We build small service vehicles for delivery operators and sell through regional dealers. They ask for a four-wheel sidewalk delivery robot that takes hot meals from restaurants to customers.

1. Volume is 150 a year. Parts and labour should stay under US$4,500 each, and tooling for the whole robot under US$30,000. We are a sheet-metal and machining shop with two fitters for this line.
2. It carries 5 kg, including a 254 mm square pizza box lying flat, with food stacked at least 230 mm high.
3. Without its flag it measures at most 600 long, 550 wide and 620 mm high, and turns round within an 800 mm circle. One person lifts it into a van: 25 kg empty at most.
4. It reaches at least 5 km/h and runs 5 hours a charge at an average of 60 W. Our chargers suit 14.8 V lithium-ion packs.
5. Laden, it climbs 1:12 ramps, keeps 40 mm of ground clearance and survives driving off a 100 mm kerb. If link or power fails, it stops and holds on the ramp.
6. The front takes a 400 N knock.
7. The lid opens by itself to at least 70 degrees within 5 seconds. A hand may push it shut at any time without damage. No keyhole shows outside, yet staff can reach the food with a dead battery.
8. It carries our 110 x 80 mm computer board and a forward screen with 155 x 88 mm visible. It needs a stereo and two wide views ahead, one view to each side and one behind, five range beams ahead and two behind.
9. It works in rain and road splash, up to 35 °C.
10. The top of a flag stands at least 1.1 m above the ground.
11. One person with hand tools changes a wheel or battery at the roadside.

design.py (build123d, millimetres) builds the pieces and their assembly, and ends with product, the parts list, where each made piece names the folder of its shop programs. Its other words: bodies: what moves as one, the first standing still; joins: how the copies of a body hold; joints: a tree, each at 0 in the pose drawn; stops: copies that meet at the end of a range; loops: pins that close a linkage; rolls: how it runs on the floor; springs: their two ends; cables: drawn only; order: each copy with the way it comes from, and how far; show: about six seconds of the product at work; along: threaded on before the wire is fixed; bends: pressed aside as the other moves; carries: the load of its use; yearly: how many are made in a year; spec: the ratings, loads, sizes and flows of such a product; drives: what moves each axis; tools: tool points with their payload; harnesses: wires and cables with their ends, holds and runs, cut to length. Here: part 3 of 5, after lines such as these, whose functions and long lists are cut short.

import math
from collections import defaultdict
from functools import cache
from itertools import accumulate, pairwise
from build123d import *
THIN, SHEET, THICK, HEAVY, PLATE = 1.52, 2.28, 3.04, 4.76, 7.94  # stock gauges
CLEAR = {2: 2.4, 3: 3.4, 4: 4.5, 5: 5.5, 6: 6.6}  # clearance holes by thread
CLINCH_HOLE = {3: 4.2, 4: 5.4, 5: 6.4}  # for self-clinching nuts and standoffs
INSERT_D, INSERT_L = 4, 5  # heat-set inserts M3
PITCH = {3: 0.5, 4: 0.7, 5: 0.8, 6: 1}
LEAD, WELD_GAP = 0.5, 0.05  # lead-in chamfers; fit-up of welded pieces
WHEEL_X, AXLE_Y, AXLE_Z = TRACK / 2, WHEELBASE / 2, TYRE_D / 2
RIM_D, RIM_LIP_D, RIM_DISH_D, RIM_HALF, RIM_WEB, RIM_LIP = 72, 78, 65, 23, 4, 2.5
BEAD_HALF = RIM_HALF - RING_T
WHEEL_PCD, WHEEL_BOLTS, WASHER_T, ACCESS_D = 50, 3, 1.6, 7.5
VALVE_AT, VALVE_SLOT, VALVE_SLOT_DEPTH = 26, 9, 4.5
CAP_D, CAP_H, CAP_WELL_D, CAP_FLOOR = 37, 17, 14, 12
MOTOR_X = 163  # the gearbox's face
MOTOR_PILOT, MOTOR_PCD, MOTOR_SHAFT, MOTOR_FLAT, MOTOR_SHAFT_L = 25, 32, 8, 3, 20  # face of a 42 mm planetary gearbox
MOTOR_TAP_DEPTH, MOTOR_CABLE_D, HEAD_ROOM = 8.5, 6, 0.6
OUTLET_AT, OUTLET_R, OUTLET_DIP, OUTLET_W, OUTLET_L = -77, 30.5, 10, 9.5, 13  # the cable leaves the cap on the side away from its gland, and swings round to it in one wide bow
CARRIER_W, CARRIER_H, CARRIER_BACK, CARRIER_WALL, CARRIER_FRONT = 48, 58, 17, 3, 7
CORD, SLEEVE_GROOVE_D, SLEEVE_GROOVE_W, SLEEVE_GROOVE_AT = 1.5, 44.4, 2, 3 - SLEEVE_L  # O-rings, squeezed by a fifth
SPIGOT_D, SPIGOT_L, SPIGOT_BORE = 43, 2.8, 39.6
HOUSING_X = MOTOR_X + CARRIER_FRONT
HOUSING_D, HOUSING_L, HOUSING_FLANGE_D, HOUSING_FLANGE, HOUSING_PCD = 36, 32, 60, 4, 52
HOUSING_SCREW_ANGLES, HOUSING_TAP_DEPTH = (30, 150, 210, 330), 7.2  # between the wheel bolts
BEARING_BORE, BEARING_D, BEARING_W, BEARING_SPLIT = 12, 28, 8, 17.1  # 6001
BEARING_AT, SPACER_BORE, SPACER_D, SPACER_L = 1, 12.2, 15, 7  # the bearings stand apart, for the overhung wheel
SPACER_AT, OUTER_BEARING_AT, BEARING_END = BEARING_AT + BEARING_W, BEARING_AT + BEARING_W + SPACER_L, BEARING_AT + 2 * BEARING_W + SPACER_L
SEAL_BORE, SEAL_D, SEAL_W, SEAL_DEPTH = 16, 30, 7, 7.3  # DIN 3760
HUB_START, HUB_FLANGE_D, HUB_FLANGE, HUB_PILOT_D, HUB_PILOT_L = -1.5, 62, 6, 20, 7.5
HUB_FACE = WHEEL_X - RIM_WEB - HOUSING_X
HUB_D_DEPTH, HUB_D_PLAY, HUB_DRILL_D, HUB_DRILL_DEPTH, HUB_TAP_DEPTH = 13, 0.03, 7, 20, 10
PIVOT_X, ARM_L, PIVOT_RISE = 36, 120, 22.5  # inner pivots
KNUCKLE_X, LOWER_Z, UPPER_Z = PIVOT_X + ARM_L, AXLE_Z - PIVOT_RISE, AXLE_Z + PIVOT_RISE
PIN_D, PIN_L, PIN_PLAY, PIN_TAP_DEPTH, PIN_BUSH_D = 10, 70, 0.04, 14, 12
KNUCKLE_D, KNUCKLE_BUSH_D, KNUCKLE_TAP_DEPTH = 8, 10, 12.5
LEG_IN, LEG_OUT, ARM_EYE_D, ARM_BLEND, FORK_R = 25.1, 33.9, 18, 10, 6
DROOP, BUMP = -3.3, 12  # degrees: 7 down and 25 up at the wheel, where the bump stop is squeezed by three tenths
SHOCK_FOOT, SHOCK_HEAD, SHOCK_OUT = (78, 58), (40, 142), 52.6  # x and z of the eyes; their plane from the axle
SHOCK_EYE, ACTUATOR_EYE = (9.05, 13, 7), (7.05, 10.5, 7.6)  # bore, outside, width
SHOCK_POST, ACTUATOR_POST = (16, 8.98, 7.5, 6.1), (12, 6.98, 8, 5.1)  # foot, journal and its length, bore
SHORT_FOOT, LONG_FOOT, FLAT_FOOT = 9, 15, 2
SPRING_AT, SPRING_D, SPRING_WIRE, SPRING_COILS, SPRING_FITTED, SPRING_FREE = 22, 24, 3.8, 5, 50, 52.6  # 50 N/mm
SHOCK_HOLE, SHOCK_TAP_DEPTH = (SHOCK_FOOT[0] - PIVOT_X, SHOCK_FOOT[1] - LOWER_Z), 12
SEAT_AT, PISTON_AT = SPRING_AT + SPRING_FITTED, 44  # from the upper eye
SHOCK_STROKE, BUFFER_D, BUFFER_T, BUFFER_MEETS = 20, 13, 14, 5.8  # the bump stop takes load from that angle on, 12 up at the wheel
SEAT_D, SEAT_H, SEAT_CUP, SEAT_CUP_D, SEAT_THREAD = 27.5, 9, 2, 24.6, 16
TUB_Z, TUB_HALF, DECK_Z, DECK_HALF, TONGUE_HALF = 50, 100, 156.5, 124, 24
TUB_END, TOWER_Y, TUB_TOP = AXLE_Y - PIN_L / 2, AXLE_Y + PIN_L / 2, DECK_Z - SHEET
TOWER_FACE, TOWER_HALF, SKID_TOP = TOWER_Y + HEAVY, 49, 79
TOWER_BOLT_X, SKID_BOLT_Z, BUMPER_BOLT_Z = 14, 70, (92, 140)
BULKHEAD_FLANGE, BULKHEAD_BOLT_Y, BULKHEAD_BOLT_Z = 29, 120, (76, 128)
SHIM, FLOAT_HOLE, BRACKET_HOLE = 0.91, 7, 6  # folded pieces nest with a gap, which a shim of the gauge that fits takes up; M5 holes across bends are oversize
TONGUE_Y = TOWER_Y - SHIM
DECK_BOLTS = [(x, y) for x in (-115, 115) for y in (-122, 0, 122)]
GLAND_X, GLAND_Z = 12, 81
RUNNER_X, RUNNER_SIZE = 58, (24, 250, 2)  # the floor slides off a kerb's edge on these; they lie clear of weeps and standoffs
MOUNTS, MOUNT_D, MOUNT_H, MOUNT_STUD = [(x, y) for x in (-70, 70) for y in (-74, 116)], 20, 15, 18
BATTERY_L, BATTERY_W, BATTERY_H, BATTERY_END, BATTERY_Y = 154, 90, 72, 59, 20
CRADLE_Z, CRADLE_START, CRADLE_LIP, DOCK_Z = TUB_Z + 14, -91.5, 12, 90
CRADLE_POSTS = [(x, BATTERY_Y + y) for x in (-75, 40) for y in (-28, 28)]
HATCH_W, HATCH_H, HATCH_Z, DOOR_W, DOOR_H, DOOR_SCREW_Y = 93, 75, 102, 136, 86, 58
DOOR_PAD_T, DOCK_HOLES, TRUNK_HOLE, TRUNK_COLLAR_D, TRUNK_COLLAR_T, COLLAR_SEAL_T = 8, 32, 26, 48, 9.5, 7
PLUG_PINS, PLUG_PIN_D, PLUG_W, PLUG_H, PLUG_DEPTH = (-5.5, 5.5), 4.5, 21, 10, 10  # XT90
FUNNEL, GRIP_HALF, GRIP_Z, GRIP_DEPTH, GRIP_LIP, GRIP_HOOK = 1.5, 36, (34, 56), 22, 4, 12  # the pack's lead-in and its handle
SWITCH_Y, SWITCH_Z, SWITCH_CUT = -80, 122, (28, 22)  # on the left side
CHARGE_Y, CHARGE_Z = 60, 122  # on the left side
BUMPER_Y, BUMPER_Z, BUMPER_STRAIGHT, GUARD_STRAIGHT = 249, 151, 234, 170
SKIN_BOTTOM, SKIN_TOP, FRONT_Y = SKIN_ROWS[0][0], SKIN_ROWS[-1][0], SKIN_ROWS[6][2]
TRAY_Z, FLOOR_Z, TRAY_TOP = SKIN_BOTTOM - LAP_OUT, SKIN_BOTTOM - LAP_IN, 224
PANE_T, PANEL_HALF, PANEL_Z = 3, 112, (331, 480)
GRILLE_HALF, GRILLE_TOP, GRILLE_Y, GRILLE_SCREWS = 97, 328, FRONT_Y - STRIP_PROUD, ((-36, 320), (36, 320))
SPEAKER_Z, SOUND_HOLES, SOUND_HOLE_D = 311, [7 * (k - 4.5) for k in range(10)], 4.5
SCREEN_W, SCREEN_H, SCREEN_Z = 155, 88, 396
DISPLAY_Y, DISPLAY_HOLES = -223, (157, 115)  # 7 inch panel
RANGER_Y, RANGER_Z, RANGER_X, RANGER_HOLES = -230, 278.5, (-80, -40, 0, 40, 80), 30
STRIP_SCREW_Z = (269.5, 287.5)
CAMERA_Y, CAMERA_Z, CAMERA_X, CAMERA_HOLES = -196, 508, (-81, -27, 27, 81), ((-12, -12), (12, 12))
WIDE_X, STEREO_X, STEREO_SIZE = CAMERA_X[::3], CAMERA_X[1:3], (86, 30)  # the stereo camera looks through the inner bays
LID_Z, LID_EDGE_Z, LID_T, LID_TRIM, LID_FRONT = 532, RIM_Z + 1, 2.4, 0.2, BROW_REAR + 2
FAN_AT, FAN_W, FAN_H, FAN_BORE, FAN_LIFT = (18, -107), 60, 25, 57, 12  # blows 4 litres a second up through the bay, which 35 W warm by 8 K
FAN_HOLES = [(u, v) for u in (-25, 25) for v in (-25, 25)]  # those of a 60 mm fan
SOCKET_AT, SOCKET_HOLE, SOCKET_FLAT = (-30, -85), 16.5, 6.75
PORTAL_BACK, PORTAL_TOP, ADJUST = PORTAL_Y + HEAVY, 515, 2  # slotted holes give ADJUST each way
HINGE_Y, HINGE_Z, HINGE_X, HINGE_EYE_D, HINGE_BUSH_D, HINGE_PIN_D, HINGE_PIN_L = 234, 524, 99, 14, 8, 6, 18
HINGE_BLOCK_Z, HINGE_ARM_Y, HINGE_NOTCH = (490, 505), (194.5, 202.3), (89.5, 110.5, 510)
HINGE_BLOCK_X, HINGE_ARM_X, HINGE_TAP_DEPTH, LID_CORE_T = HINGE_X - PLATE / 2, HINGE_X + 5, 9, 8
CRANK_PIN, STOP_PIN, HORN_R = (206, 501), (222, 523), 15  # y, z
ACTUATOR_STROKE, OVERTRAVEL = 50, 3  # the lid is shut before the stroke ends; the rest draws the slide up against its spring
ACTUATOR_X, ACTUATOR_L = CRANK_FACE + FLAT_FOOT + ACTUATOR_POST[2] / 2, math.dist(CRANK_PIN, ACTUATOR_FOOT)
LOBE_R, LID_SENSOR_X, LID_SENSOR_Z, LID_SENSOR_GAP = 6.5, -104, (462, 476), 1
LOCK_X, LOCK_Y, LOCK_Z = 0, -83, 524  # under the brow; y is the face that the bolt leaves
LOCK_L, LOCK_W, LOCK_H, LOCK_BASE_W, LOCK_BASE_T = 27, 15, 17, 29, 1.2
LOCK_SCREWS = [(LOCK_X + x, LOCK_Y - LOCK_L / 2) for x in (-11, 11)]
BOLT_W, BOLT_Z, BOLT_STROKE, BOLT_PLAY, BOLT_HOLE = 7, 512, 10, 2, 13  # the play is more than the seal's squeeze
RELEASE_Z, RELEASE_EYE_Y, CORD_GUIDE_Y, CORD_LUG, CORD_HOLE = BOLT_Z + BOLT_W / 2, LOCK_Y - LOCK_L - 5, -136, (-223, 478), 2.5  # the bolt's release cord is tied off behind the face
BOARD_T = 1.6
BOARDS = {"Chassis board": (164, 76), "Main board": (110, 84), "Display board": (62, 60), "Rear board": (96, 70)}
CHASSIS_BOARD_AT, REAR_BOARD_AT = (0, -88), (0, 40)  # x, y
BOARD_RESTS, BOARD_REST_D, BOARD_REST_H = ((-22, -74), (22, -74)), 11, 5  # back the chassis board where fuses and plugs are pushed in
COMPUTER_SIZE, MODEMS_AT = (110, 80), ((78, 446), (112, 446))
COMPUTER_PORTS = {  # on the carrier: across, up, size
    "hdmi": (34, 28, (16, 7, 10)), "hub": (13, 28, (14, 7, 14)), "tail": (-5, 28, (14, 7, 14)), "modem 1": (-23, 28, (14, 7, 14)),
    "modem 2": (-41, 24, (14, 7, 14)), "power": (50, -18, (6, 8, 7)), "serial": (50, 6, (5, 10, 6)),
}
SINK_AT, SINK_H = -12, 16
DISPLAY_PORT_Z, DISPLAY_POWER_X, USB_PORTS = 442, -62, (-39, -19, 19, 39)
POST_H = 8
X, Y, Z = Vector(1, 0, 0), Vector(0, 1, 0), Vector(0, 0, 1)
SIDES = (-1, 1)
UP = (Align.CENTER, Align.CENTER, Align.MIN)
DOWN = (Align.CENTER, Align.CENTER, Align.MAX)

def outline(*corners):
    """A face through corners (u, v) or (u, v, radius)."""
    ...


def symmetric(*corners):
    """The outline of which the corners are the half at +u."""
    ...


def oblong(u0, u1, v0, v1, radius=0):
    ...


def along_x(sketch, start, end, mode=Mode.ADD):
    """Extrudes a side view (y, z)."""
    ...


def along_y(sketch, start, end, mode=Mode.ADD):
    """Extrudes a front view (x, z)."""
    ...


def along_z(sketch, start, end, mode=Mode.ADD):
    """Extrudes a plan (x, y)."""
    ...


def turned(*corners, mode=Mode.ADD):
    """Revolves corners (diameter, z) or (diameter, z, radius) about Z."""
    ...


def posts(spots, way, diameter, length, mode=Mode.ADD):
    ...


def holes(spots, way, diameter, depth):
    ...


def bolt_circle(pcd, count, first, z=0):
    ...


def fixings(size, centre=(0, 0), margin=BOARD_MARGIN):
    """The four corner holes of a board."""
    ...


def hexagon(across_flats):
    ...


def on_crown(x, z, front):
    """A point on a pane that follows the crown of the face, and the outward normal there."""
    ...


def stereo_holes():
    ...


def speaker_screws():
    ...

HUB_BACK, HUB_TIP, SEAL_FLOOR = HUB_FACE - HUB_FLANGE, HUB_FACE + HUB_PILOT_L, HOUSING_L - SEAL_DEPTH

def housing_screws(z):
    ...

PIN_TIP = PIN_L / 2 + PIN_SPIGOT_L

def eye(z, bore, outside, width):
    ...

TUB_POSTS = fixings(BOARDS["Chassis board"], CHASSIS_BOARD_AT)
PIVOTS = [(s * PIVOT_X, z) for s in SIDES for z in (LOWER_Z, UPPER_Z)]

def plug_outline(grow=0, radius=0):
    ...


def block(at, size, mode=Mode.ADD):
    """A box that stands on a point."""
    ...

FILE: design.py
@cache
def make_battery():
    with BuildPart() as pack:
        along_x(oblong(-BATTERY_W / 2, BATTERY_W / 2, 0, BATTERY_H, 4), -BATTERY_L, 0)
        chamfer(pack.faces().sort_by(Axis.X)[-1].edges(), 2)
        plug_z = DOCK_Z - CRADLE_Z - THIN
        for side in SIDES:  # grooves over the tray's screws, and room for the plug's
            along_x(oblong(side * 23, side * 33, -1, 3.8), -BATTERY_L, 0, Mode.SUBTRACT)
            holes([(0, side * DOCK_HOLES / 2, plug_z)], -X, 8, 3.8)
        along_x(Pos(0, plug_z) * plug_outline(0.2), -PLUG_DEPTH, 0, Mode.SUBTRACT)  # XT90 socket
        mouth = Plane.YZ * Pos(0, plug_z) * plug_outline(0.2 + FUNNEL)
        extrude(mouth, -FUNNEL, taper=45, mode=Mode.SUBTRACT)  # finds the plug from anywhere in the tray's play
        tongue = along_x(Pos(0, plug_z) * plug_outline(-1.05), -PLUG_DEPTH, -FUNNEL, Mode.PRIVATE).solid()
        add(tongue.chamfer(LEAD, None, tongue.faces().sort_by(Axis.X)[-1].edges()))
        holes([(0, y, plug_z) for y in PLUG_PINS], -X, PLUG_PIN_D, PLUG_DEPTH)
        for start, top in ((0, GRIP_Z[1]), (GRIP_LIP, GRIP_Z[1] + GRIP_HOOK)):  # handle: four fingers hook up behind its lip
            along_x(oblong(-GRIP_HALF, GRIP_HALF, GRIP_Z[0], top, 5), start - BATTERY_L, GRIP_DEPTH - BATTERY_L, Mode.SUBTRACT)
    return pack.part


@cache
def make_battery_plug():
    with BuildPart() as plug:
        along_z(oblong(-21, 21, -8.5, 8.5, 5), 0, 5)
        along_z(plug_outline(), -PLUG_DEPTH - LEAD, 7.5)
        along_z(plug_outline(-0.9), -PLUG_DEPTH - LEAD, -1, Mode.SUBTRACT)
        holes([(x, 0, -2) for x in PLUG_PINS], Z, PLUG_PIN_D, 10)
        holes([(s * DOCK_HOLES / 2, 0, 0) for s in SIDES], Z, 3, 5)
    return plug.part


@cache
def make_plug_pin():
    with BuildPart() as pin:
        posts([(0, 0, -PLUG_DEPTH)], Z, PLUG_PIN_D, PLUG_DEPTH + 7.5)
        chamfer(pin.edges().sort_by(Axis.Z)[0], LEAD)
    return pin.part


@cache
def make_main_switch():
    with BuildPart() as switch:
        along_z(oblong(-15.5, 15.5, -12.5, 12.5, 1.5), 0, 2)
        along_y(outline((-11, 2), (11, 2), (11, 7), (0, 4), (-11, 3)), -9, 9)
        block((0, 0, -18), (SWITCH_CUT[0] - 0.3, SWITCH_CUT[1] - 0.3, 18))
        along_y(symmetric((SWITCH_CUT[0] / 2 + 0.5, -THICK - 0.05), (SWITCH_CUT[0] / 2 - 0.5, -10)), -4, 4)  # snap barbs
        for side in SIDES:
            block((side * 6, 0, -27), (0.8, 6.3, 9))
    return switch.part


@cache
def make_rubber_mount():
    with BuildPart() as mount:
        posts([(0, 0, 2)], Z, MOUNT_D, MOUNT_H - 4)
    return mount.part


@cache
def make_mount_stud():
    with BuildPart() as stud:
        Cylinder(MOUNT_D / 2, 2, align=DOWN)
        Cylinder(3, MOUNT_STUD, align=UP)
    return stud.part


@cache
def make_gland():
    with BuildPart() as gland:
        along_z(hexagon(15), 0, 3)
        turned((0, -8), (12, -8), (12, 5), (14, 5), (14, 18, 4), (0, 18))
        along_z(hexagon(15), 6, 13)
        holes([(0, 0, -8)], Z, MOTOR_CABLE_D, 26)
    return gland.part


@cache
def make_panel_socket():
    with BuildPart() as socket:  # M12 socket with an M16 x 1.5 panel thread
        along_z(hexagon(19), -4, 0)
        turned((0, -12), (14, -12), (14, 0), (16, 0), (16, 12), (0, 12))
        for side in SIDES:
            along_z(oblong(side * SOCKET_FLAT, side * 9, -8, 8), 0, 12, Mode.SUBTRACT)
    return socket.part


@cache
def make_socket_cap():
    with BuildPart() as cap:  # stretched by 3% over the socket's nose
        turned((13.6, -5), (17, -5), (17, -14, 1.5), (0, -14), (0, -12), (13.6, -12))
    return cap.part


@cache
def make_actuator():
    with BuildPart() as case:
        along_z(oblong(-9, 9, -9, 9, 3), 11, ACTUATOR_L - 14)
        posts([(0, 0, 0)], Z, 7, 11)
        eye(0, *ACTUATOR_EYE)
        holes([(0, 0, 35)], Z, 12.1, ACTUATOR_STROKE + 8)
        holes([(0, 0, 35)], Z, 9.1, ACTUATOR_L)
    return case.part


@cache
def make_actuator_rod():
    with BuildPart() as rod:
        posts([(0, 0, 35)], Z, 12, 8)
        posts([(0, 0, 35)], Z, 9, ACTUATOR_L - 43)
        posts([(0, 0, ACTUATOR_L)], -Z, 7, 9)
        eye(ACTUATOR_L, *ACTUATOR_EYE)
    return rod.part


def bolt_section(grow=0):
    return oblong(LOCK_X - BOLT_W / 2 - grow, LOCK_X + BOLT_W / 2 + grow, BOLT_Z - grow, BOLT_Z + BOLT_W + grow)


@cache
def make_lock():
    with BuildPart() as lock:
        for width, height in ((LOCK_BASE_W, LOCK_BASE_T), (LOCK_W, LOCK_H)):
            block((LOCK_X, LOCK_Y - LOCK_L / 2, LOCK_Z - height), (width, LOCK_L, height))
        holes([(x, y, LOCK_Z) for x, y in LOCK_SCREWS], -Z, CLEAR[3], LOCK_BASE_T)
        along_y(bolt_section(0.1), LOCK_Y - 4, LOCK_Y, Mode.SUBTRACT)
        along_y(bolt_section(1.1), LOCK_Y - 8 - BOLT_STROKE, LOCK_Y - 4, Mode.SUBTRACT)
        holes([(LOCK_X, LOCK_Y, RELEASE_Z)], -Y, 3.2, LOCK_L)
    return lock.part

@cache
def make_lock_bolt():
    with BuildPart() as bolt:  # the closing lid pushes it back by its bevel
        along_x(outline((LOCK_Y - 4, BOLT_Z), (LOCK_Y + BOLT_STROKE, BOLT_Z), (LOCK_Y + BOLT_STROKE, BOLT_Z + LEAD), (LOCK_Y + BOLT_STROKE + LEAD - BOLT_W, BOLT_Z + BOLT_W), (LOCK_Y - 4, BOLT_Z + BOLT_W)), LOCK_X - BOLT_W / 2, LOCK_X + BOLT_W / 2)
        along_y(bolt_section(1), LOCK_Y - 8, LOCK_Y - 4)
        posts([(LOCK_X, RELEASE_EYE_Y, RELEASE_Z)], Y, 3, LOCK_Y - 8 - RELEASE_EYE_Y)  # its tail ends in the release eye
        posts([(LOCK_X - 2, RELEASE_EYE_Y, RELEASE_Z)], X, 6, 4)
        holes([(LOCK_X - 2, RELEASE_EYE_Y, RELEASE_Z)], X, CORD_HOLE, 4)
    return bolt.part


@cache
def make_lid_sensor():
    with BuildPart() as sensor:
        along_z(oblong(-4, 4, -8, 0, 1), LID_SENSOR_Z[0] - 6, CRANK_PIN[1] - LOBE_R - LID_SENSOR_GAP)
        holes([(0, 0, z) for z in LID_SENSOR_Z], -Y, 3, 8)
    return sensor.part


@cache
def lens():
    with BuildPart() as barrel:
        block((0, 0, 0), (16, 16, 7))
        turned((0, 7), (12, 7), (12, 14), (14, 14), (14, 21), (9, 21), (0, 22.5))  # M12 x 0.5
    return barrel.part


@cache
def make_camera():
    with BuildPart() as camera:
        block((0, 0, -BOARD_T), (30, 30, BOARD_T))
        add(lens())
        block((0, -12, -BOARD_T - 4.4), (8.5, 6, 4.4))
        holes([(u, v, 0) for u, v in CAMERA_HOLES], -Z, CLEAR[2], BOARD_T)
    return camera.part


@cache
def make_stereo_camera():
    with BuildPart() as camera:
        block((0, 0, -BOARD_T), (*STEREO_SIZE, BOARD_T))
        block((0, 0, -BOARD_T - 5), (STEREO_SIZE[0] - 14, 22, 5))  # the bar that keeps both sensors in line
        with Locations([(x, 0) for x in STEREO_X]):
            add(lens())
        holes([(u, v, 0) for u, v in stereo_holes()], -Z, CLEAR[2], BOARD_T)
    return camera.part


@cache
def make_rangefinder():
    with BuildPart() as ranger:
        along_z(oblong(-18, 18, -5, 5, 3), -2, 0)
        along_z(oblong(-12, 12, -10, 10, 3), -7, 0)
        along_z(oblong(-11, 11, -6, 6, 5.5), 0, 6)
        holes([(s * 5.2, 0, 6) for s in SIDES], -Z, 8.5, 0.8)
        holes([(s * RANGER_HOLES / 2, 0, 0) for s in SIDES], -Z, CLEAR[2], 2)
    return ranger.part


@cache
def make_display():
    with BuildPart() as display:
        block((0, 0, -BOARD_T), (165, 124, BOARD_T))
        block((0, 0, 0), (165, 100, DISPLAY_Y - RANGER_Y))
        block((0, DISPLAY_PORT_Z - SCREEN_Z, -BOARD_T - 9), (16, 7, 9))  # HDMI
        block((DISPLAY_POWER_X, DISPLAY_PORT_Z - SCREEN_Z, -BOARD_T - 6), (6, 4.5, 6))
        holes([(u, v, 0) for u, v in fixings(DISPLAY_HOLES, margin=0)], -Z, CLEAR[3], BOARD_T)
    return display.part


@cache
def make_speaker():
    with BuildPart() as speaker:
        along_z(oblong(-44, 44, -5, 5, 3), -2, 0)
        along_z(oblong(-35, 35, -15, 15, 4), -16, 0)
        along_z(oblong(-33, 33, -11, 11, 10), -2, 0, Mode.SUBTRACT)
        holes([(x, 0, 0) for x, _, _ in speaker_screws()], -Z, CLEAR[2], 2)
    return speaker.part


@cache
def make_computer():
    with BuildPart() as computer:
        block((0, 0, 0), (*COMPUTER_SIZE, BOARD_T))
        holes([(u, v, 0) for u, v in fixings(COMPUTER_SIZE)], Z, 3.2, BOARD_T)
        block((0, SINK_AT, BOARD_T), (87, 50, 12))  # the module under its heat spreader
        for u, v, size in COMPUTER_PORTS.values():
            block((u, v, BOARD_T), size)
    return computer.part


@cache
def make_heat_sink():
    with BuildPart() as sink:
        block((0, 0, 0), (87, 50, 4))
        with GridLocations(5, 0, 18, 1):
            Box(1.4, 50, SINK_H, align=UP)
    return sink.part


@cache
def make_fan():
    with BuildPart() as fan:
        along_z(oblong(-25, 25, -25, 25, 4), 0, 10)
        Cylinder(23.5, 20, mode=Mode.SUBTRACT)
        Cylinder(11, 9, align=UP)
        with PolarLocations(17.5, 7):
            Box(14, 2, 2, align=UP)
    return fan.part


@cache
def make_bay_fan():
    with BuildPart() as fan:
        with BuildSketch():
            RectangleRounded(FAN_W, FAN_W, 4)
            Circle(FAN_BORE / 2, mode=Mode.SUBTRACT)
            with Locations(FAN_HOLES):
                Circle(CLEAR[3] / 2, mode=Mode.SUBTRACT)
        extrude(amount=FAN_H)
        posts([(0, 0, FAN_H)], -Z, 26, FAN_H - 2)
        with Locations((0, 0, FAN_H)), PolarLocations(21, 4, 45):
            Box(18, 2.5, 2.5, align=DOWN)  # struts
        with Locations((0, 0, 11)), PolarLocations(19, 7):
            Box(16, 1, 16, rotation=(35, 0, 0))  # blades
    return fan.part


@cache
def make_case(length, width, height):
    """A unit in a plain case."""
    with BuildPart() as case:
        along_z(oblong(-length / 2, length / 2, -width / 2, width / 2, 2), 0, height)
    return case.part


@cache
def make_board_rest():
    with BuildPart() as rest:
        Cylinder(BOARD_REST_D / 2, BOARD_REST_H, align=UP)
        fillet(rest.edges().sort_by(Axis.Z)[-1], 2)
    return rest.part


@cache
def make_tie_mount():
    with BuildPart() as mount:
        block((0, 0, 0), (13, 13, 1))
        block((0, 0, 1), (8, 5, 2.6))
        block((0, 0, 1), (4, 5, 1.5), Mode.SUBTRACT)
    return mount.part


# ---------------------------------------------------------------- standard parts
@cache
def make_ring(bore, outside, length):
    """Washers, spacers, standoffs and bearing rings."""
    with BuildPart() as ring:
        turned((bore, 0), (outside, 0), (outside, length), (bore, length))
    return ring.part


@cache
def make_bearing_ring(bore, outside):
    with BuildPart() as ring:
        add(make_ring(bore, outside, BEARING_W))
        chamfer(ring.edges().filter_by(GeomType.CIRCLE), 0.3)
    return ring.part


@cache
def make_shaft_seal():
    r, h, w = SEAL_BORE / 2, (SEAL_D - SEAL_BORE) / 2, SEAL_W  # h is the room between shaft and housing
    ring = [(0.93, 0), (1, 0.1), (1, 0.9), (0.93, 1), (0.76, 1), (0.72, 0.95), (0.72, 0.28)]
    lip = [(0.3, 0.28), (0.25, 0.42), (0.3, 0.56), (0.3, 0.76), (0.36, 0.8), (0.36, 0.88), (0.3, 0.95), (0.23, 0.95), (0, 0.72), (0.205, 0.28), (0.22, 0)]
    with BuildPart() as seal:
        with BuildSketch(Plane.XZ):
            with BuildLine():
                Polyline(*[(r + a * h, b * w) for a, b in ring], *[(r + a * w, b * w) for a, b in lip], close=True)
            make_face()
            with Locations((r + 0.34 * w, 0.66 * w)):
                Circle(0.07 * w)  # garter spring
        revolve(axis=Axis.Z)
    return seal.part


@cache
def make_o_ring(bore):
    with BuildPart() as ring:
        Torus((bore + CORD) / 2, CORD / 2)
    return ring.part


@cache
def make_circlip(bore, outside, thickness, lugs):
    with BuildPart() as clip:
        add(make_ring(bore, outside, thickness))
        posts([(lugs, s * 3.4, 0) for s in SIDES], Z, 3.6, thickness)
        holes([(lugs, s * 3.4, 0) for s in SIDES], Z, 1.7, thickness)
        along_z(oblong(0, outside, -1.7, 1.7), 0, thickness, Mode.SUBTRACT)
    return clip.part


@cache
def make_bush(bore, outside, length, flange):
    with BuildPart() as bush:
        turned((bore, 1), (flange, 1), (flange, 0), (outside, 0), (outside, 1.8 - length), (outside - 0.9, 1 - length), (bore, 1 - length))
    return bush.part


def shank(size, length):
    turned((0, 0), (size, 0), (size, 0.12 * size - length), (0.76 * size, -length), (0, -length))


@cache
def make_cap_screw(size, length):
    head, key = {3: (5.5, 2.5), 4: (7, 3), 5: (8.5, 4)}[size]
    with BuildPart() as screw:
        shank(size, length)
        turned((0, 0), (head, 0), (head, 0.9 * size), (0.9 * head, size), (0, size))
        along_z(hexagon(key), 0.45 * size, size, Mode.SUBTRACT)
    return screw.part


@cache
def make_button_screw(size, length):
    head, key = {3: (5.7, 2), 4: (7.6, 2.5), 5: (9.5, 3), 6: (10.5, 4)}[size]
    with BuildPart() as screw:
        shank(size, length)
        turned((0, 0), (head, 0), (head, 0.08 * size), (0.9 * head, 0.22 * size), (1.25 * key, 0.55 * size), (0, 0.55 * size))
        along_z(hexagon(key), 0.22 * size, size, Mode.SUBTRACT)
    return screw.part


@cache
def make_flange_screw():
    with BuildPart() as screw:  # ISO 7380-2
        shank(5, 12)
        turned((0, 0), (11.8, 0), (11.8, 0.6), (11, 1), (8.6, 1), (4, 2.75), (0, 2.75))
        along_z(hexagon(3), 1.1, 3, Mode.SUBTRACT)
    return screw.part


@cache
def make_security_screw():
    with BuildPart() as screw:
        add(make_button_screw(3, 12))
        Cylinder(0.4, 1.5, align=UP)  # the pin that keeps a plain key out
    return screw.part


@cache
def make_tapping_screw(size, length):
    with BuildPart() as screw:
        turned((0, -length), (0.2 * size, -length), (size, 0.8 * size - length), (size, 0), (1.9 * size, 0), (1.9 * size, 0.48 * size), (1.25 * size, 0.83 * size), (0, 0.83 * size))
        for recess in ((size, 0.22 * size, size), (0.22 * size, size, size)):
            block((0, 0, 0.38 * size), recess, Mode.SUBTRACT)
    return screw.part


@cache
def make_dowel():
    with BuildPart() as pin:
        Cylinder(HINGE_PIN_D / 2, HINGE_PIN_L, align=UP)
        chamfer(pin.edges().filter_by(GeomType.CIRCLE), LEAD)
    return pin.part


@cache
def make_shoulder_screw(shoulder, length):
    size, thread, head, high, key = 6, 11, 13, 5.5, 4
    with BuildPart() as screw:  # ISO 7379
        shank(size, thread)
        turned((0, 0), (shoulder - 0.03, 0), (shoulder - 0.03, length), (head, length), (head, length + high - LEAD), (head - 1, length + high), (0, length + high))
        along_z(hexagon(key), length + 2, length + high, Mode.SUBTRACT)
    return screw.part


@cache
def make_nut(size, across_flats, height, collar=0):
    with BuildPart() as nut:
        along_z(hexagon(across_flats), 0, height)
        if collar:  # nylon insert
            turned((0, height), (0.94 * across_flats, height), (0.8 * across_flats, height + collar), (0, height + collar))
        holes([(0, 0, 0)], Z, size, height + collar)
    return nut.part


@cache
def make_clinch_nut(size):
    body = {4: 7.9, 5: 8.7}[size]
    with BuildPart() as nut:
        turned((size, -0.9), (CLINCH_HOLE[size], -0.9), (CLINCH_HOLE[size], 0), (body, 0), (body, 2), (size, 2))
    return nut.part


@cache
def make_insert():
    with BuildPart() as insert:
        turned((3, 0), (INSERT_D, 0), (INSERT_D, -INSERT_L), (3, -INSERT_L))
    return insert.part


@cache
def make_clinch_stud(length):
    with BuildPart() as stud:
        turned((0, 0), (4, 0), (4, length - 0.5), (3.1, length), (0, length))
    return stud.part


# ---------------------------------------------------------------- pieces
def made(material, finish, **more):
    return {"material": material, "finish": finish, **more}


def bought(name, material, finish, grams, **more):
    return {"bought": name, "material": material, "finish": finish, "grams": grams, **more}


def threads(spots, way, size, length, male=False, pitch=None):
    return [{"male": male, "d": size, "pitch": pitch or PITCH[size], "from": list(spot), "to": list(Vector(spot) + way * length)} for spot in spots]


SHEET_ALLOY, BAR_ALLOY, STEEL, STAINLESS = "aluminium 5052-H32", "aluminium 6061-T6", "mild steel S235", "stainless steel 303"
BLACK, BLACK_PLASTIC, WHITE = "black paint", "black plastic", "white paint"
FASTENER = "blackened steel"  # black zinc flake; machine screws without a lock nut have a locking patch
GEARMOTOR = "planetary gear motor 42 mm, 14.4 V 4.2 A, 26:1, 180 rpm, 2 N m, IP65, with spring-applied brake 0.1 N m, Hall encoder, and drag-chain cable from a clamped side outlet that can be turned"
TYRE = "pneumatic tyre 6.5 x 2 (165 x 50) with inner tube, 40 kg"
DAMPER = f"oil damper for a coil-over shock, 94 between eyes extended, stroke {SHOCK_STROKE}, with polyurethane bump stop {BUFFER_D} x {BUFFER_T}, 95 Shore A"
ACTUATOR = "electric linear actuator 12 V 1 A, 120 N, 12 mm/s, stroke 50, holds 250 N unpowered, IP65, with end switches"
LOCK = "solenoid cabinet lock 27 x 29 x 17, 12 V 0.35 A, sprung bevelled bolt, stroke 10, with manual release eye, bolt contact and leads"
MOUNT = "anti-vibration bobbin 20 x 15, natural rubber bonded to two M6 x 18 studs"
COMPUTER = "embedded GPU computer 9 to 19 V 15 W on its carrier, with heat sink and fan 1 W"
DOCK_PLUG = "XT90E-M panel plug, 45 A, 90 A for a minute"
ORIGIN = [(0, 0, 0)]

PIECES = {
    "Left shell": made("ABS", WHITE),
    "Right shell": made("ABS", WHITE),
    "Brow": made("ABS", WHITE),
    "Under-tray": made("ASA", BLACK_PLASTIC),
    "Visor": made("PC", "clear"),
    "Lid skin": made("ASA", "dark grey plastic"),
    "Top plate": made("acrylic", BLACK_PLASTIC),
    "Face frame": made("PA12", BLACK_PLASTIC),
    "Face panel": made("acrylic", "#101014 plastic"),
    "Sensor window": made("acrylic", "#101014 plastic"),  # black to the eye, and clear to infrared
    "Camera hood": made("PA12", BLACK_PLASTIC),
    "Rear spine": made("PA12", BLACK_PLASTIC),
    "Mast base": made("PA12", BLACK_PLASTIC),
    "Mast backer": made("PA12", BLACK_PLASTIC),
    "Pennant": made("fabric", "#ff5a10 fabric"),
    "Rim half": made(BAR_ALLOY, "black anodised", threads=threads(housing_screws(0)[1::2], Z, 4, RIM_WEB)),
    "Bead ring": made(BAR_ALLOY, "light grey anodised"),
    "Hub cap": made(BAR_ALLOY, "light grey anodised"),
    "Hub": made(STAINLESS, "stainless steel", threads=threads([(0, 0, HUB_TIP)], -Z, 5, HUB_TAP_DEPTH) + threads(bolt_circle(WHEEL_PCD, WHEEL_BOLTS, 0, HUB_FACE), -Z, 6, HUB_FLANGE)),
    "Bearing housing": made(BAR_ALLOY, "black anodised"),
    "Motor carrier": made(BAR_ALLOY, "black anodised", threads=threads(housing_screws(CARRIER_FRONT), -Z, 4, HOUSING_TAP_DEPTH) + [
        thread for side in SIDES for thread in threads([(s * PIVOT_RISE, side * CARRIER_W / 2, KNUCKLE_X - MOTOR_X) for s in SIDES], -Y * side, 6, KNUCKLE_TAP_DEPTH)]),
    "Lower arm": made(BAR_ALLOY, "black anodised", threads=threads([(SHOCK_HOLE[0], y, SHOCK_HOLE[1]) for y in (-LEG_OUT, LEG_IN)], Y, 6, LEG_OUT - LEG_IN)),
    "Upper arm": made(BAR_ALLOY, "black anodised"),
    "Arm pin": made(STAINLESS, "stainless steel", threads=[thread for s in SIDES for thread in threads([(0, 0, s * PIN_TIP)], -Z * s, 5, PIN_TAP_DEPTH)]),
    "Short eye post": made(STAINLESS, "stainless steel"),
    "Long eye post": made(STAINLESS, "stainless steel"),
    "Spring": made("spring steel", BLACK),
    "Spring seat": made(BAR_ALLOY, "blue anodised", threads=threads(ORIGIN, Z, SEAT_THREAD, SEAT_H - SEAT_CUP, pitch=1)),
    "Tub": made(SHEET_ALLOY, BLACK),
    "Bulkhead": made(SHEET_ALLOY, BLACK),
    "Shock tower": made(BAR_ALLOY, BLACK),
    "Deck": made(SHEET_ALLOY, BLACK),
    "Trunk collar": made("ABS", BLACK_PLASTIC),
    "Collar seal": made("foam", "black foam"),
    "Battery tray": made(SHEET_ALLOY, "aluminium"),
    "Battery door": made(SHEET_ALLOY, BLACK),
    "Door pad": made("foam", "black foam"),
    "Bumper": made(STEEL, BLACK),
    "Rear guard": made(STEEL, BLACK),
    "Bumper gusset": made(STEEL, BLACK),
    "Bumper apron": made(STEEL, BLACK),
    "Bumper bracket": made(STEEL, BLACK),
    "Floor plate": made(SHEET_ALLOY, "aluminium"),
    "Vent filter": made("foam", "black foam"),
    "Electronics plate": made(SHEET_ALLOY, "aluminium"),
    "Hinge frame": made(SHEET_ALLOY, "aluminium"),
    "Hinge block": made(BAR_ALLOY, "black anodised", threads=threads([(0, PORTAL_BACK, z) for z in HINGE_BLOCK_Z], Y, 4, HINGE_TAP_DEPTH)),
    "Hinge arm": made(BAR_ALLOY, "black anodised", threads=threads([(-PLATE / 2, *CRANK_PIN)], X, 5, PLATE) + threads([(0, y, LID_Z) for y in HINGE_ARM_Y], -Z, 4, HINGE_TAP_DEPTH)),
    "Lid panel": made(SHEET_ALLOY, "aluminium"),
    "Lid brace": made(SHEET_ALLOY, "aluminium"),
    "Lid core": made("foam", "black foam"),
    "Liner": made("PP", "light grey plastic"),
    "Lid seal": made("foam", "black foam"),
    "Bag wall": made("fabric", "grey fabric"),
    "Bag base": made("foam", "grey foam"),
    **{board: made("FR4", "green plastic") for board in BOARDS},
    "Actuator post": made(STAINLESS, "stainless steel"),
    "Slide half": made("PA12", BLACK_PLASTIC),
    "Relief spring": made("spring steel", BLACK),
    "Striker": made("stainless steel 304", "stainless steel"),
    "Bulkhead shim": made(SHEET_ALLOY, "aluminium"),
    "Deck shim": made(SHEET_ALLOY, "aluminium"),
    "Face surround": made("PA12", BLACK_PLASTIC),
    "Speaker grille": made("acrylic", BLACK_PLASTIC),
    "Fan stand": made("PA12", BLACK_PLASTIC),
    "Outlet filter": made("foam", "black foam"),
    "Bearing spacer": made(STAINLESS, "stainless steel"),
    "Tyre": bought(TYRE, "rubber", "black rubber", 260),
    "Inner tube": bought(TYRE, "butyl rubber", "black rubber", 61),
    "Valve": bought(TYRE, "brass", "nickel", 4),
    "Gearmotor": bought(GEARMOTOR, "steel and zinc", "steel", 520, threads=threads(bolt_circle(MOTOR_PCD, 4, 45), -Z, 4, MOTOR_TAP_DEPTH)),
    "Encoder": bought(GEARMOTOR, "steel and PA6", BLACK_PLASTIC, 110),
    "Gearmotor shaft": bought(GEARMOTOR, "steel C45", "steel", 11),
    "Bearing outer ring": {"bought": "BEARING 6001"},
    "Bearing inner ring": {"bought": "BEARING 6001"},
    "Shaft seal": bought("rotary shaft seal 16 x 30 x 7, type A, nbr", "rubber", "black rubber", 7.8),
    "O-ring": {"bought": "ORING 40x1.5"},
    "Sleeve O-ring": {"bought": "ORING 42x1.5"},
    "Shaft circlip": bought("shaft circlip DIN 471 12 x 1", "spring steel", "blackened steel", 0.5, flexible=True),
    "Arm bush": bought("flanged plain bush 8 x 10 x 7.5, flange 15, plastic", "filled pa6 with solid lubricant", "dark grey plastic", 0.45),
    "Pivot bush": bought("flanged plain bush 10 x 12 x 7, flange 18, plastic", "filled pa6 with solid lubricant", "dark grey plastic", 0.55),
    "Hinge bush": bought("flanged plain bush 6 x 8 x 4, flange 12, plastic", "filled pa6 with solid lubricant", "dark grey plastic", 0.2),
    "Damper": bought(DAMPER, "aluminium", "black anodised", 30),
    "Damper rod": bought(DAMPER, "stainless steel", "blue anodised", 14, threads=threads([(0, 0, SEAT_AT)], Z, SEAT_THREAD, 10, True, 1)),
    "Bump stop": bought(DAMPER, "polyurethane rubber", "black rubber", 1.9),
    "Top spacer": bought("nylon spacer sleeve M4 x 6", "PA6", BLACK_PLASTIC, 0.3),
    "Rubber mount": bought(MOUNT, "rubber", "black rubber", 4),
    "Mount stud": bought(MOUNT, "zinc steel", "zinc steel", 9, threads=threads(ORIGIN, Z, 6, MOUNT_STUD, True)),
    "Battery": bought("lithium-ion battery pack 4S8P, 14.8 V 24 Ah, with 40 A protection board, thermistor, recessed handle and XT90 socket", "ABS", "blue plastic", 1800),
    "Battery plug": bought(DOCK_PLUG, "PA6", "yellow plastic", 4.5, threads=threads([(s * DOCK_HOLES / 2, 0, 0) for s in SIDES], Z, 3, 5)),
    "Plug pin": bought(DOCK_PLUG, "brass", "brass", 1.2),
    "Main switch": bought("sealed snap-in rocker switch 31 x 25, one pole, 30 A at 24 V dc", "PA6", BLACK_PLASTIC, 16),
    "Gland": bought("cable gland M12 x 1.5, for 3 to 6.5", "PA6", BLACK_PLASTIC, 4, threads=threads(ORIGIN, -Z, 12, 8, True, 1.5)),
    "Gland nut": bought("gland lock nut M12 x 1.5", "PA6", BLACK_PLASTIC, 1, threads=threads(ORIGIN, Z, 12, 4, pitch=1.5)),
    "Trunk socket": bought("M12 power panel socket, 4 poles, 12 A, IP67, with leads", "brass", "nickel", 22, threads=threads(ORIGIN, Z, 16, 12, True, 1.5)),
    "Charge socket": bought("M12 power panel socket, 2 poles, 12 A, IP67, with leads", "brass", "nickel", 22, threads=threads(ORIGIN, Z, 16, 12, True, 1.5)),
    "Socket cap": bought("push-on rubber cap for an M12 socket", "rubber", "black rubber", 1.2),
    "Socket nut": bought("panel nut M16 x 1.5", "brass", "nickel", 3, threads=threads(ORIGIN, Z, 16, 4, pitch=1.5)),
    "Actuator": bought(ACTUATOR, "aluminium and plastic", BLACK_PLASTIC, 80),
    "Actuator rod": bought(ACTUATOR, "aluminium", "aluminium", 16),
    "Lock": bought(LOCK, "zinc steel", "zinc steel", 28),
    "Lock bolt": bought(LOCK, "zinc steel", "zinc steel", 6),
    "Rim seal": bought("self-adhesive EPDM foam tape 3 x 3, 900 long", "foam", "black foam", 1.1),
    "Tail seal": bought("self-adhesive EPDM foam tape 3 x 3, 180 long", "foam", "black foam", 0.2),
    "Face seal": bought("self-adhesive soft EPDM foam tape 4 x 3, 830 long", "foam", "black foam", 1.3),
    "Visor tape": bought("clear double-sided acrylic foam glazing tape, 1.5 thick, off the roll", "foam", "clear", 12),
    **{f"{lap} bond": bought(f"one-part polyurethane adhesive sealant, white, {grams} g from the cartridge", "polyurethane rubber", "white rubber", grams) for lap, grams in (("Tray", 50), ("Spine", 50), ("Surround", 30), ("Hood", 30))},
    "Lid sensor": bought("inductive proximity sensor 8 x 8, 2 mm on all metals, 10 to 30 V, NPN, with leads", "PBT", "yellow plastic", 12, threads=threads([(0, 0, z) for z in LID_SENSOR_Z], -Y, 3, 8)),
    "Camera": bought("USB camera module 1920 x 1080, 120 degree M12 lens, 5 V 1 W", "FR4 and glass", "dark grey plastic", 14),
    "Stereo camera": bought("USB 3 stereo camera, two synchronised global-shutter sensors on one calibrated bar, base 54, 5 V 2 W, with lead", "aluminium, FR4 and glass", "dark grey plastic", 42),
    "Rangefinder": bought("single-beam laser rangefinder, 8 m, I2C, 5 V 0.35 W", "ABS", BLACK_PLASTIC, 5),
    "Display": bought("7 inch HDMI LCD with cover glass and gasket, 5 V 3 W", "glass", "#232a38 plastic", 260),
    "Speaker": bought("sealed box speaker 70 x 30, 8 ohm 2 W", "ABS", BLACK_PLASTIC, 25),
    "Computer": bought(COMPUTER, "FR4", "green plastic", 160),
    "Heat sink": bought(COMPUTER, "aluminium", "black anodised", 85),
    "Fan": bought(COMPUTER, "PBT", BLACK_PLASTIC, 18),
    "Bay fan": bought("axial fan 60 x 60 x 25, 5 V 1.5 W, 38 m3/h, 50 Pa, ball bearings, IP55, with tachometer and leads", "PBT", BLACK_PLASTIC, 55),
    "USB hub": bought("self-powered five-port USB 3 hub, 5 V 0.5 W, with a barrel socket for a supply of up to 3 A", "ABS", BLACK_PLASTIC, 40),
    "Modem": bought("4G USB modem, 5 V 2.5 W", "ABS", "white plastic", 35),
    "4G aerial": bought("adhesive 4G antenna 70 x 16", "FR4", BLACK_PLASTIC, 3),
    "GNSS aerial": bought("adhesive active GNSS patch antenna 25 x 25", "ceramic", "beige plastic", 16),
    "Board rest": bought("self-adhesive nylon board support 11 x 5", "PA6", "white plastic", 0.5),
    "Tie mount": bought("adhesive cable tie mount 13 x 13", "PA6", "white plastic", 0.4),
    "Runner": bought("self-adhesive UHMW polyethylene slide strip 24 x 2, 250 long", "PE", BLACK_PLASTIC, 11),
    "Mast": bought("pultruded glass-fibre whip rod 6 x 840", "glass fibre", BLACK_PLASTIC, 46),
    "Mast cap": bought("push-on rubber end cap for a rod of 6", "rubber", "black rubber", 0.3),
    "Clinch stud": {"bought": "STUD M4x12"},
    "Long clinch stud": {"bought": "STUD M4x15"},
    **{f"Clinch nut M{size}": {"bought": f"CLINCH M{size}"} for size in (4, 5)},
    **{f"Standoff {length}": {"bought": f"STANDOFF M3x{length}"} for length in (8, 14, 18)},
    **{f"Lock nut M{size}": {"bought": f"ISO10511 M{size}", "finish": FASTENER} for size in (4, 5, 6)},
    **{f"Cap screw {size}": {"bought": f"ISO4762 {size}", "finish": FASTENER} for size in ("M3x10", "M3x30", "M4x10")},
    **{f"Screw {size}": {"bought": f"ISO7380 {size}", "finish": FASTENER} for size in ("M3x6", "M3x12", "M4x8", "M4x10", "M4x12", "M5x12", "M5x16", "M5x20", "M6x16", "M6x35")},
    "Washer M6": {"bought": "ISO7089 M6", "finish": FASTENER},
    "Hub screw": {"bought": "ISO7380 M5x20", "finish": "stainless steel"},
    "Hood screw": {"bought": "TAPPING 2.2x13", "finish": "stainless steel"},
    **{f"Tapping screw {size}": {"bought": f"TAPPING {size}", "finish": FASTENER} for size in ("2.2x6.5", "2.2x9.5", "2.9x9.5", "2.9x13", "2.9x16", "3.9x22")},
    "Shoulder screw 8x10": bought("shoulder screw 8 x 10, M6, ISO 7379, 12.9", "alloy steel 12.9", FASTENER, 11, threads=threads(ORIGIN, -Z, 6, 11, True)),
    "Flange screw M5x12": bought("flanged button head screw M5 x 12, ISO 7380-2, 10.9", "alloy steel 10.9", FASTENER, 2.9, threads=threads(ORIGIN, -Z, 5, 12, True)),
    "Security screw": bought("button head security screw M3 x 12, pin in hexagon, A2 black", "stainless steel", FASTENER, 0.9, threads=threads(ORIGIN, -Z, 3, 12, True)),
    "Insert M3": {"bought": "INSERT M3x5"},
    "Dowel": bought("hardened dowel pin 6 m6 x 18, ISO 8734, stainless C1", "hardened stainless steel", "stainless steel", 3.9),
}
for piece_name, entry in PIECES.items():
    if "bought" not in entry:
        entry["folder"] = piece_name.lower().replace(" ", "_").replace("-", "_")

# ---------------------------------------------------------------- places, joins and order of assembly
PLACES, BODIES = defaultdict(list), defaultdict(list, frame=[])
JOINS, JOINTS, LOOPS, STOPS, BENDS, SPRINGS, DRIVES, WHEELS, ORDER = ([] for _ in range(9))
UNLOCKED = {"lid lock": BOLT_STROKE}
SHELLS, RANGER_EARS = ["Left shell-1", "Right shell-1"], [(s * RANGER_HOLES / 2, 0) for s in SIDES]
CORNERS = {"front right": (-1, -1), "front left": (1, -1), "rear right": (-1, 1), "rear left": (1, 1)}


def at(spot, z_way=Z, x_way=None):
    return Location(Plane(tuple(spot), x_dir=x_way or (Y if abs(z_way.X) > 0.9999 else X - z_way * z_way.X), z_dir=z_way))


def copy(piece, place=Location(), body="frame", **joins):
    """Places one more copy of a piece and gives its name. press="Tub-1" joins it to that copy."""
    PLACES[piece].append(place)
    name = f"{piece}-{len(PLACES[piece])}"
    BODIES[body].append(name)
    JOINS.extend([name, other, kind] for kind, others in joins.items() for other in ([others] if isinstance(others, str) else others))
    return name


def put(steps, copies, *moves, **more):
    """A step of the order; the moves lead from the copies' place outward."""
    way = {"path": [list(move) for move in moves]} if len(moves) > 1 else {"from": list(moves[0].normalized()), "travel": moves[0].length} if moves else {}
    steps.append({"put": [copies] if isinstance(copies, str) else copies, **way, **more})
    return copies


def fit(steps, piece, spots, way, body="frame", travel=26, then=(), **joins):
    """Fits a screw, nut or the like at each spot, along its own axis."""
    return put(steps, [copy(piece, at(spot, way), body, **joins) for spot in spots], way * travel, *then)


def clinch(steps, piece, spots, way, sheet, body="frame"):
    """Presses standoffs or studs through a sheet from its far face."""
    put(steps, [copy(piece, at(spot, way), body, press=sheet) for spot in spots], way * -24)


def group(name, steps):
    ORDER.append({"group": name, "steps": steps})
    return "@" + name


def corner_point(corner, x, out, z):
    """x from the centre line, and out from the axle toward the robot's nearer end."""
    side, end = CORNERS[corner]
    return Vector(side * x, end * (AXLE_Y + out), z)


def build_corner(corner):
    """Gearmotor, bearings and hub in their carrier, between the two arms."""
    side, end = CORNERS[corner]
    out, carrier, wheel = X * side, f"{corner} carrier", f"{corner} wheel"

    def on_axle(x, way=out):
        return at(corner_point(corner, x, 0, AXLE_Z), way, Z)

    def round_axle(x, spots):
        return [(on_axle(x) * Pos(spot)).position for spot in spots]

    steps = []
    housing = put(steps, copy("Bearing housing", on_axle(HOUSING_X), carrier))
    hub = copy("Hub", on_axle(HOUSING_X), wheel)

    def bearing(x):  # the seats are J7 and k5; these and all fits of bought parts are drawn at nominal size
        return [copy("Bearing outer ring", on_axle(x), carrier, press=housing), copy("Bearing inner ring", on_axle(x), wheel, press=hub)]

    put(steps, bearing(HOUSING_X + OUTER_BEARING_AT), out * 35)
    put(steps, copy("Bearing spacer", on_axle(HOUSING_X + SPACER_AT), wheel), out * -25)
    put(steps, bearing(HOUSING_X + BEARING_AT), out * -25)
    put(steps, copy("Shaft seal", on_axle(HOUSING_X + HOUSING_L - SEAL_DEPTH + SEAL_W, -out), carrier, press=housing), out * 15)
    put(steps, hub, out * 40)
    put(steps, copy("Shaft circlip", on_axle(HOUSING_X + BEARING_AT - 1.05), wheel, snap=hub), out * -15)
    cartridge = group(f"{corner} hub", steps)

    steps = []
    put(steps, copy("Motor carrier", on_axle(MOTOR_X), carrier))
    put(steps, copy("Sleeve O-ring", on_axle(MOTOR_X + SLEEVE_GROOVE_AT + SLEEVE_GROOVE_W / 2), carrier), out * -15)
    cap = on_axle(MOTOR_X) * Rot(0, 0, -side * end * (90 + OUTLET_DIP))
    motor, _, shaft = put(steps, [copy("Gearmotor", on_axle(MOTOR_X), carrier), copy("Encoder", cap, carrier), copy("Gearmotor shaft", on_axle(MOTOR_X), wheel)], out * -90)
    fit(steps, "Cap screw M4x10", round_axle(MOTOR_X, bolt_circle(MOTOR_PCD, 4, 45, CARRIER_WALL)), out, carrier)
    put(steps, copy("O-ring", on_axle((MOTOR_X + CARRIER_WALL + HOUSING_X - SPIGOT_L) / 2), carrier), out * 25)
    put(steps, cartridge, out * 25)
    fit(steps, "Cap screw M4x10", round_axle(HOUSING_X, housing_screws(HOUSING_FLANGE)), out, carrier, travel=60)
    for level, z in (("lower", LOWER_Z), ("upper", UPPER_Z)):
        link, bushed = f"{corner} {level} arm", []
        arm = put(bushed, copy(f"{level.title()} arm", at(corner_point(corner, PIVOT_X, 0, z), Z, out), link))
        for leg in SIDES:
            fit(bushed, "Pivot bush", [corner_point(corner, PIVOT_X, leg * LEG_OUT, z)], Y * end * leg, link, 10, press=arm)
            fit(bushed, "Arm bush", [corner_point(corner, KNUCKLE_X, leg * LEG_IN, z)], -Y * end * leg, link, 10, press=arm)
        put(steps, group(link, bushed), Z * (z - AXLE_Z) * 2)
        for leg in SIDES:
            fit(steps, "Shoulder screw 8x10", [corner_point(corner, KNUCKLE_X, leg * CARRIER_W / 2, z)], Y * end * leg, carrier)
        fit(steps, "Arm pin", [corner_point(corner, PIVOT_X, 0, z)], Y * end, travel=85)

    swing, sprung = list(-Y * side), {"holds_by": "load"}  # uneven ground moves the wheel
    JOINTS.extend([
        {"name": f"{corner} suspension", "type": "hinge", "on": "frame", "moves": f"{corner} lower arm", "at": corner_point(corner, PIVOT_X, 0, LOWER_Z), "axis": swing, "range": [DROOP, BUMP], **sprung},
        {"name": f"{corner} knuckle", "type": "hinge", "on": f"{corner} lower arm", "moves": carrier, "at": corner_point(corner, KNUCKLE_X, 0, LOWER_Z), "axis": swing, "range": [-BUMP, -DROOP], **sprung},
        {"name": f"{corner} upper pivot", "type": "hinge", "on": "frame", "moves": f"{corner} upper arm", "at": corner_point(corner, PIVOT_X, 0, UPPER_Z), "axis": swing, "range": [DROOP, BUMP], **sprung},
        {"name": wheel, "type": "hinge", "on": carrier, "moves": wheel, "at": corner_point(corner, WHEEL_X, 0, AXLE_Z), "axis": X},
    ])
    LOOPS.append({"between": [f"{corner} upper arm", carrier], "at": corner_point(corner, KNUCKLE_X, 0, UPPER_Z), "axis": swing})
    DRIVES.append({"joint": wheel, "by": [motor, shaft], "rated": 2, "peak": 4, "speed": 1080, "brake": True})  # 5.6 km/h; a laden turn on the spot on dry paving takes 2.7 N m
    return group(f"{corner} corner", steps)


def fit_shock(corner, chassis):
    side, end = CORNERS[corner]
    head, foot = (corner_point(corner, x, SHOCK_OUT, z) for x, z in (SHOCK_HEAD, SHOCK_FOOT))
    down, case, rod, arm, steps = (foot - head).normalized(), f"{corner} damper", f"{corner} damper rod", f"{corner} lower arm", []

    def on_shock(distance, way=down):
        return at(head + down * distance, way, Y.cross(down))

    damper, piston, buffer = put(steps, [copy("Damper", on_shock(0), case), copy("Damper rod", on_shock(0), rod), copy("Bump stop", on_shock(SEAT_AT - BUFFER_T), rod)])
    spring = put(steps, copy("Spring", on_shock(SPRING_AT)), down * 85)
    put(steps, copy("Spring seat", on_shock(SEAT_AT + SEAT_H - SEAT_CUP, -down), rod), down * 35)
    top, bottom = corner_point(corner, SHOCK_HEAD[0], TOWER_FACE - AXLE_Y, SHOCK_HEAD[1]), corner_point(corner, SHOCK_FOOT[0], LEG_OUT, SHOCK_FOOT[1])
    fit(chassis, "Short eye post", [top], Y * end)
    fit(chassis, "Long eye post", [bottom], Y * end, arm)
    put(chassis, group(f"{corner} shock", steps), Y * end * 40)
    for spot, length, body in ((top, SHORT_FOOT, "frame"), (bottom, LONG_FOOT, arm)):
        for piece, lift in (("Washer M6", 0), ("Screw M6x35", WASHER_T)):
            fit(chassis, piece, [spot + Y * end * (length + SHOCK_POST[2] + lift)], Y * end, body, 45)
    fit(chassis, "Lock nut M6", [top - Y * end * HEAVY], -Y * end, travel=20)
    JOINTS.extend([
        {"name": f"{corner} shock pivot", "type": "hinge", "on": "frame", "moves": case, "at": head, "axis": Y},
        {"name": f"{corner} shock", "type": "slide", "on": case, "moves": rod, "at": head + down * PISTON_AT, "axis": down},
    ])
    LOOPS.append({"between": [rod, arm], "at": foot, "axis": Y})
    SPRINGS.append({"copy": spring, "from": [case, head + down * SPRING_AT], "to": [rod, head + down * SEAT_AT]})
    STOPS.extend({"joint": f"{corner} suspension", "at": angle, "between": [part, damper]} for angle, part in ((DROOP, piston), (BUFFER_MEETS, buffer)))
    BENDS.append([buffer, damper])


def fit_wheel(corner, chassis):
    out, wheel, centre, steps = X * CORNERS[corner][0], f"{corner} wheel", corner_point(corner, WHEEL_X, 0, AXLE_Z), []
    tyre, *_ = put(steps, [copy("Tyre", at(centre, X, Z), wheel), copy("Inner tube", at(centre, out, -Z), wheel), copy("Valve", at(centre, out, -Z) * Pos(VALVE_AT, 0), wheel)])
    WHEELS.append([wheel, tyre])
    for half, way in (("inner", -out), ("outer", out)):
        ringed = []
        rim = put(ringed, copy("Rim half", at(centre, way, -Z), wheel))
        put(ringed, copy("Bead ring", at(centre + way * BEAD_HALF, way), wheel, press=rim), way * -30)
        put(steps, group(f"{corner} {half} rim", ringed), way * 40)
    fit(steps, "Cap screw M4x10", [(at(centre, out, -Z) * Pos(spot)).position for spot in housing_screws(RIM_WEB)[::2]], out, wheel, 45)  # hold the inflated wheel together; their tips clock it in the hub
    put(chassis, group(wheel, steps), out * 50)
    bolts = [(at(centre, out, Z) * Pos(spot)).position for spot in bolt_circle(WHEEL_PCD, WHEEL_BOLTS, 0)]
    for piece, lift in (("Washer M6", 0), ("Screw M6x16", WASHER_T)):
        fit(chassis, piece, [spot + out * (RIM_WEB + lift) for spot in bolts], out, wheel, 50)
    fit(chassis, "Hub cap", [centre + out * RIM_WEB], out, wheel)
    fit(chassis, "Hub screw", [centre + out * (RIM_WEB + CAP_FLOOR)], out, wheel)

def build_bumper(end, loop):
    """MIG welded in a jig."""
    steps, turn = [], Rot(0, 0, 90 - 90 * end)
    rails = turn * Pos(0, BUMPER_Y, BUMPER_Z)
    tube = put(steps, copy(loop, rails))
    if loop == "Bumper":
        put(steps, [copy("Bumper gusset", rails * Rot(0, 0, angle), weld=tube) for angle in (0, 180)], Y * 30)
        put(steps, copy("Bumper apron", rails, weld=tube), Z * -30)
    put(steps, copy("Bumper bracket", turn, weld=tube), Y * end * -40)
    return group(loop.lower(), steps)


def build_chassis():
    steps = []
    tub = put(steps, copy("Tub"))
    fit(steps, "Clinch nut M4", [(THICK - TUB_HALF, BATTERY_Y + s * DOOR_SCREW_Y, HATCH_Z) for s in SIDES], X, press=tub)
    clinch(steps, "Standoff 8", [(x, y, TUB_Z) for x, y in TUB_POSTS], Z, tub)
    clinch(steps, "Standoff 14", [(x, y, TUB_Z) for x, y in CRADLE_POSTS], Z, tub)
    fit(steps, "Runner", [(s * RUNNER_X, 0, TUB_Z) for s in SIDES], -Z, glue=tub)
    for name, end in (("front", -1), ("rear", 1)):
        turn, wall, tower = Rot(0, 0, 90 - 90 * end), [], []
        bulkhead = put(wall, copy("Bulkhead", turn))
        for side in SIDES:
            fit(wall, "Clinch nut M5", [(side * (TUB_HALF - 2 * THICK - SHIM), end * BULKHEAD_BOLT_Y, z) for z in BULKHEAD_BOLT_Z], -X * side, press=bulkhead)
        fit(wall, "Gland", [(s * GLAND_X, end * (TUB_END - THICK), GLAND_Z) for s in SIDES], -Y * end)
        fit(wall, "Gland nut", [(s * GLAND_X, end * TUB_END, GLAND_Z) for s in SIDES], Y * end)
        for corner in (f"{name} right", f"{name} left"):
            put(wall, build_corner(corner), Y * end * 60)
        fit(wall, "Screw M5x12", [(x, end * (TUB_END - THICK), z) for x, z in PIVOTS], -Y * end)
        plate = put(tower, copy("Shock tower", turn))
        fit(tower, "Clinch nut M5", [(s * TOWER_BOLT_X, end * TOWER_Y, z) for s in SIDES for z in (SKID_BOLT_Z, BUMPER_BOLT_Z[0])], -Y * end, press=plate)
        put(wall, group(f"{name} tower", tower), Y * end * 30)
        fit(wall, "Screw M5x12", [(x, end * TOWER_FACE, z) for x, z in PIVOTS], Y * end)
        put(steps, group(f"{name} axle", wall), Y * end * -1.5, Z * 130)  # lowered clear of the skid, and then drawn up to it
        fit(steps, "Flange screw M5x12", [(s * TOWER_BOLT_X, end * (TOWER_FACE + THICK), SKID_BOLT_Z) for s in SIDES], Y * end)
        for side in SIDES:  # afterwards the bulkhead's seams and bend reliefs are filled with sealant
            put(steps, copy("Bulkhead shim", at((side * (TUB_HALF - THICK - SHIM), end * BULKHEAD_BOLT_Y, 0), X * side, Y * side)), Z * 100)
            fit(steps, "Flange screw M5x12", [(side * TUB_HALF, end * BULKHEAD_BOLT_Y, z) for z in BULKHEAD_BOLT_Z], X * side)
    for corner in CORNERS:
        fit_shock(corner, steps)

    fit(steps, "Board rest", [(x, y, TUB_Z + THICK) for x, y in BOARD_RESTS], Z, travel=110, glue=tub)
    put(steps, copy("Chassis board", Pos(*CHASSIS_BOARD_AT, TUB_Z + POST_H)), Z * 10, Y * 15, Z * 110)
    fit(steps, "Screw M3x6", [(x, y, TUB_Z + POST_H + BOARD_T) for x, y in TUB_POSTS], Z)
    tie_mounts(steps, tub)
    cradle = []
    put(cradle, copy("Battery tray"))
    dock = at((BATTERY_END + THIN, BATTERY_Y, DOCK_Z), X)
    put(cradle, [copy("Battery plug", dock), *[copy("Plug pin", dock * Pos(x, 0)) for x in PLUG_PINS]], X * 26)
    fit(cradle, "Screw M3x6", [(BATTERY_END, BATTERY_Y + s * DOCK_HOLES / 2, DOCK_Z) for s in SIDES], -X)
    put(steps, group("battery tray", cradle), Z * 110)
    fit(steps, "Screw M3x6", [(x, y, CRADLE_Z + THIN) for x, y in CRADLE_POSTS], Z)
    fit(steps, "Main switch", [(TUB_HALF, SWITCH_Y, SWITCH_Z)], X, travel=55, snap=tub)
    inlet = at((TUB_HALF, CHARGE_Y, CHARGE_Z), -X)
    socket = put(steps, copy("Charge socket", inlet), X * 26)
    fit(steps, "Socket nut", [(TUB_HALF - THICK, CHARGE_Y, CHARGE_Z)], -X, travel=15)
    put(steps, copy("Socket cap", inlet, press=socket), X * 15)

    top = []
    deck = put(top, copy("Deck"))
    fit(top, "Clinch nut M5", [(x, y, DECK_Z) for x, y in DECK_BOLTS], Z, press=deck)
    for end in SIDES:
        fit(top, "Clinch nut M5", [(s * TOWER_BOLT_X, end * (TONGUE_Y - SHEET), BUMPER_BOLT_Z[1]) for s in SIDES], -Y * end, press=deck)
    for x, y in MOUNTS:
        put(top, [copy("Rubber mount", Pos(x, y, DECK_Z)), copy("Mount stud", at((x, y, DECK_Z), -Z)), copy("Mount stud", Pos(x, y, TRAY_Z))], Z * 30)
    fit(top, "Lock nut M6", [(x, y, TUB_TOP) for x, y in MOUNTS], -Z)
    collar = fit(top, "Trunk collar", [(*SOCKET_AT, DECK_Z)], Z, glue=deck)
    fit(top, "Collar seal", [(*SOCKET_AT, DECK_Z + TRUNK_COLLAR_T)], Z, glue=collar)
    put(steps, group("deck", top), Z * 50)  # bedded in non-setting sealant
    fit(steps, "Flange screw M5x12", [(x, y, TUB_TOP - THICK) for x, y in DECK_BOLTS], -Z)  # from below, so that deck and body lift off as one
    for end, loop in ((-1, "Bumper"), (1, "Rear guard")):
        put(steps, copy("Deck shim", at((0, end * TONGUE_Y, BUMPER_BOLT_Z[1]), Y * end)), Z * 30)
        put(steps, build_bumper(end, loop), Y * end * 60)
        fit(steps, "Screw M5x16", [(s * TOWER_BOLT_X, end * (TOWER_FACE + THICK), z) for s in SIDES for z in BUMPER_BOLT_Z], Y * end)
    for corner in CORNERS:
        fit_wheel(corner, steps)
    return steps


def fit_behind(steps, piece, spots, way, fixing, flange, screw="Tapping screw 2.2x6.5"):
    """Units that look out along way, screwed to the back of a frame on the bench."""
    places = [at(spot, way, Z.cross(way)) for spot in spots]  # those open to the weather are bedded in silicone
    put(steps, [copy(piece, place) for place in places], way * -40)
    fit(steps, screw, [(place * Pos(u, v, -flange)).position for place in places for u, v in fixing], -way)


def build_face():
    steps = []
    frame = put(steps, copy("Face frame"))
    fit_behind(steps, "Display", [(0, DISPLAY_Y, SCREEN_Z)], -Y, fixings(DISPLAY_HOLES, margin=0), BOARD_T, "Tapping screw 2.9x9.5")
    fit_behind(steps, "Speaker", [(0, RANGER_Y, SPEAKER_Z)], -Y, [(x, 0) for x, _, _ in speaker_screws()], 2)
    fit_behind(steps, "Rangefinder", [(x, RANGER_Y, RANGER_Z) for x in RANGER_X], -Y, RANGER_EARS, 2)
    put(steps, [copy("Face panel", glue=frame), copy("Sensor window", glue=frame)], Y * -30)
    fit(steps, "Tapping screw 2.2x9.5", [(0, FRONT_Y - PANE_T, z) for z in STRIP_SCREW_Z], -Y)
    put(steps, copy("Speaker grille"), Y * -30)
    for x, z in GRILLE_SCREWS:
        spot, normal = on_crown(x, z, GRILLE_Y)
        fit(steps, "Tapping screw 2.2x9.5", [spot], normal)
    return group("face", steps)
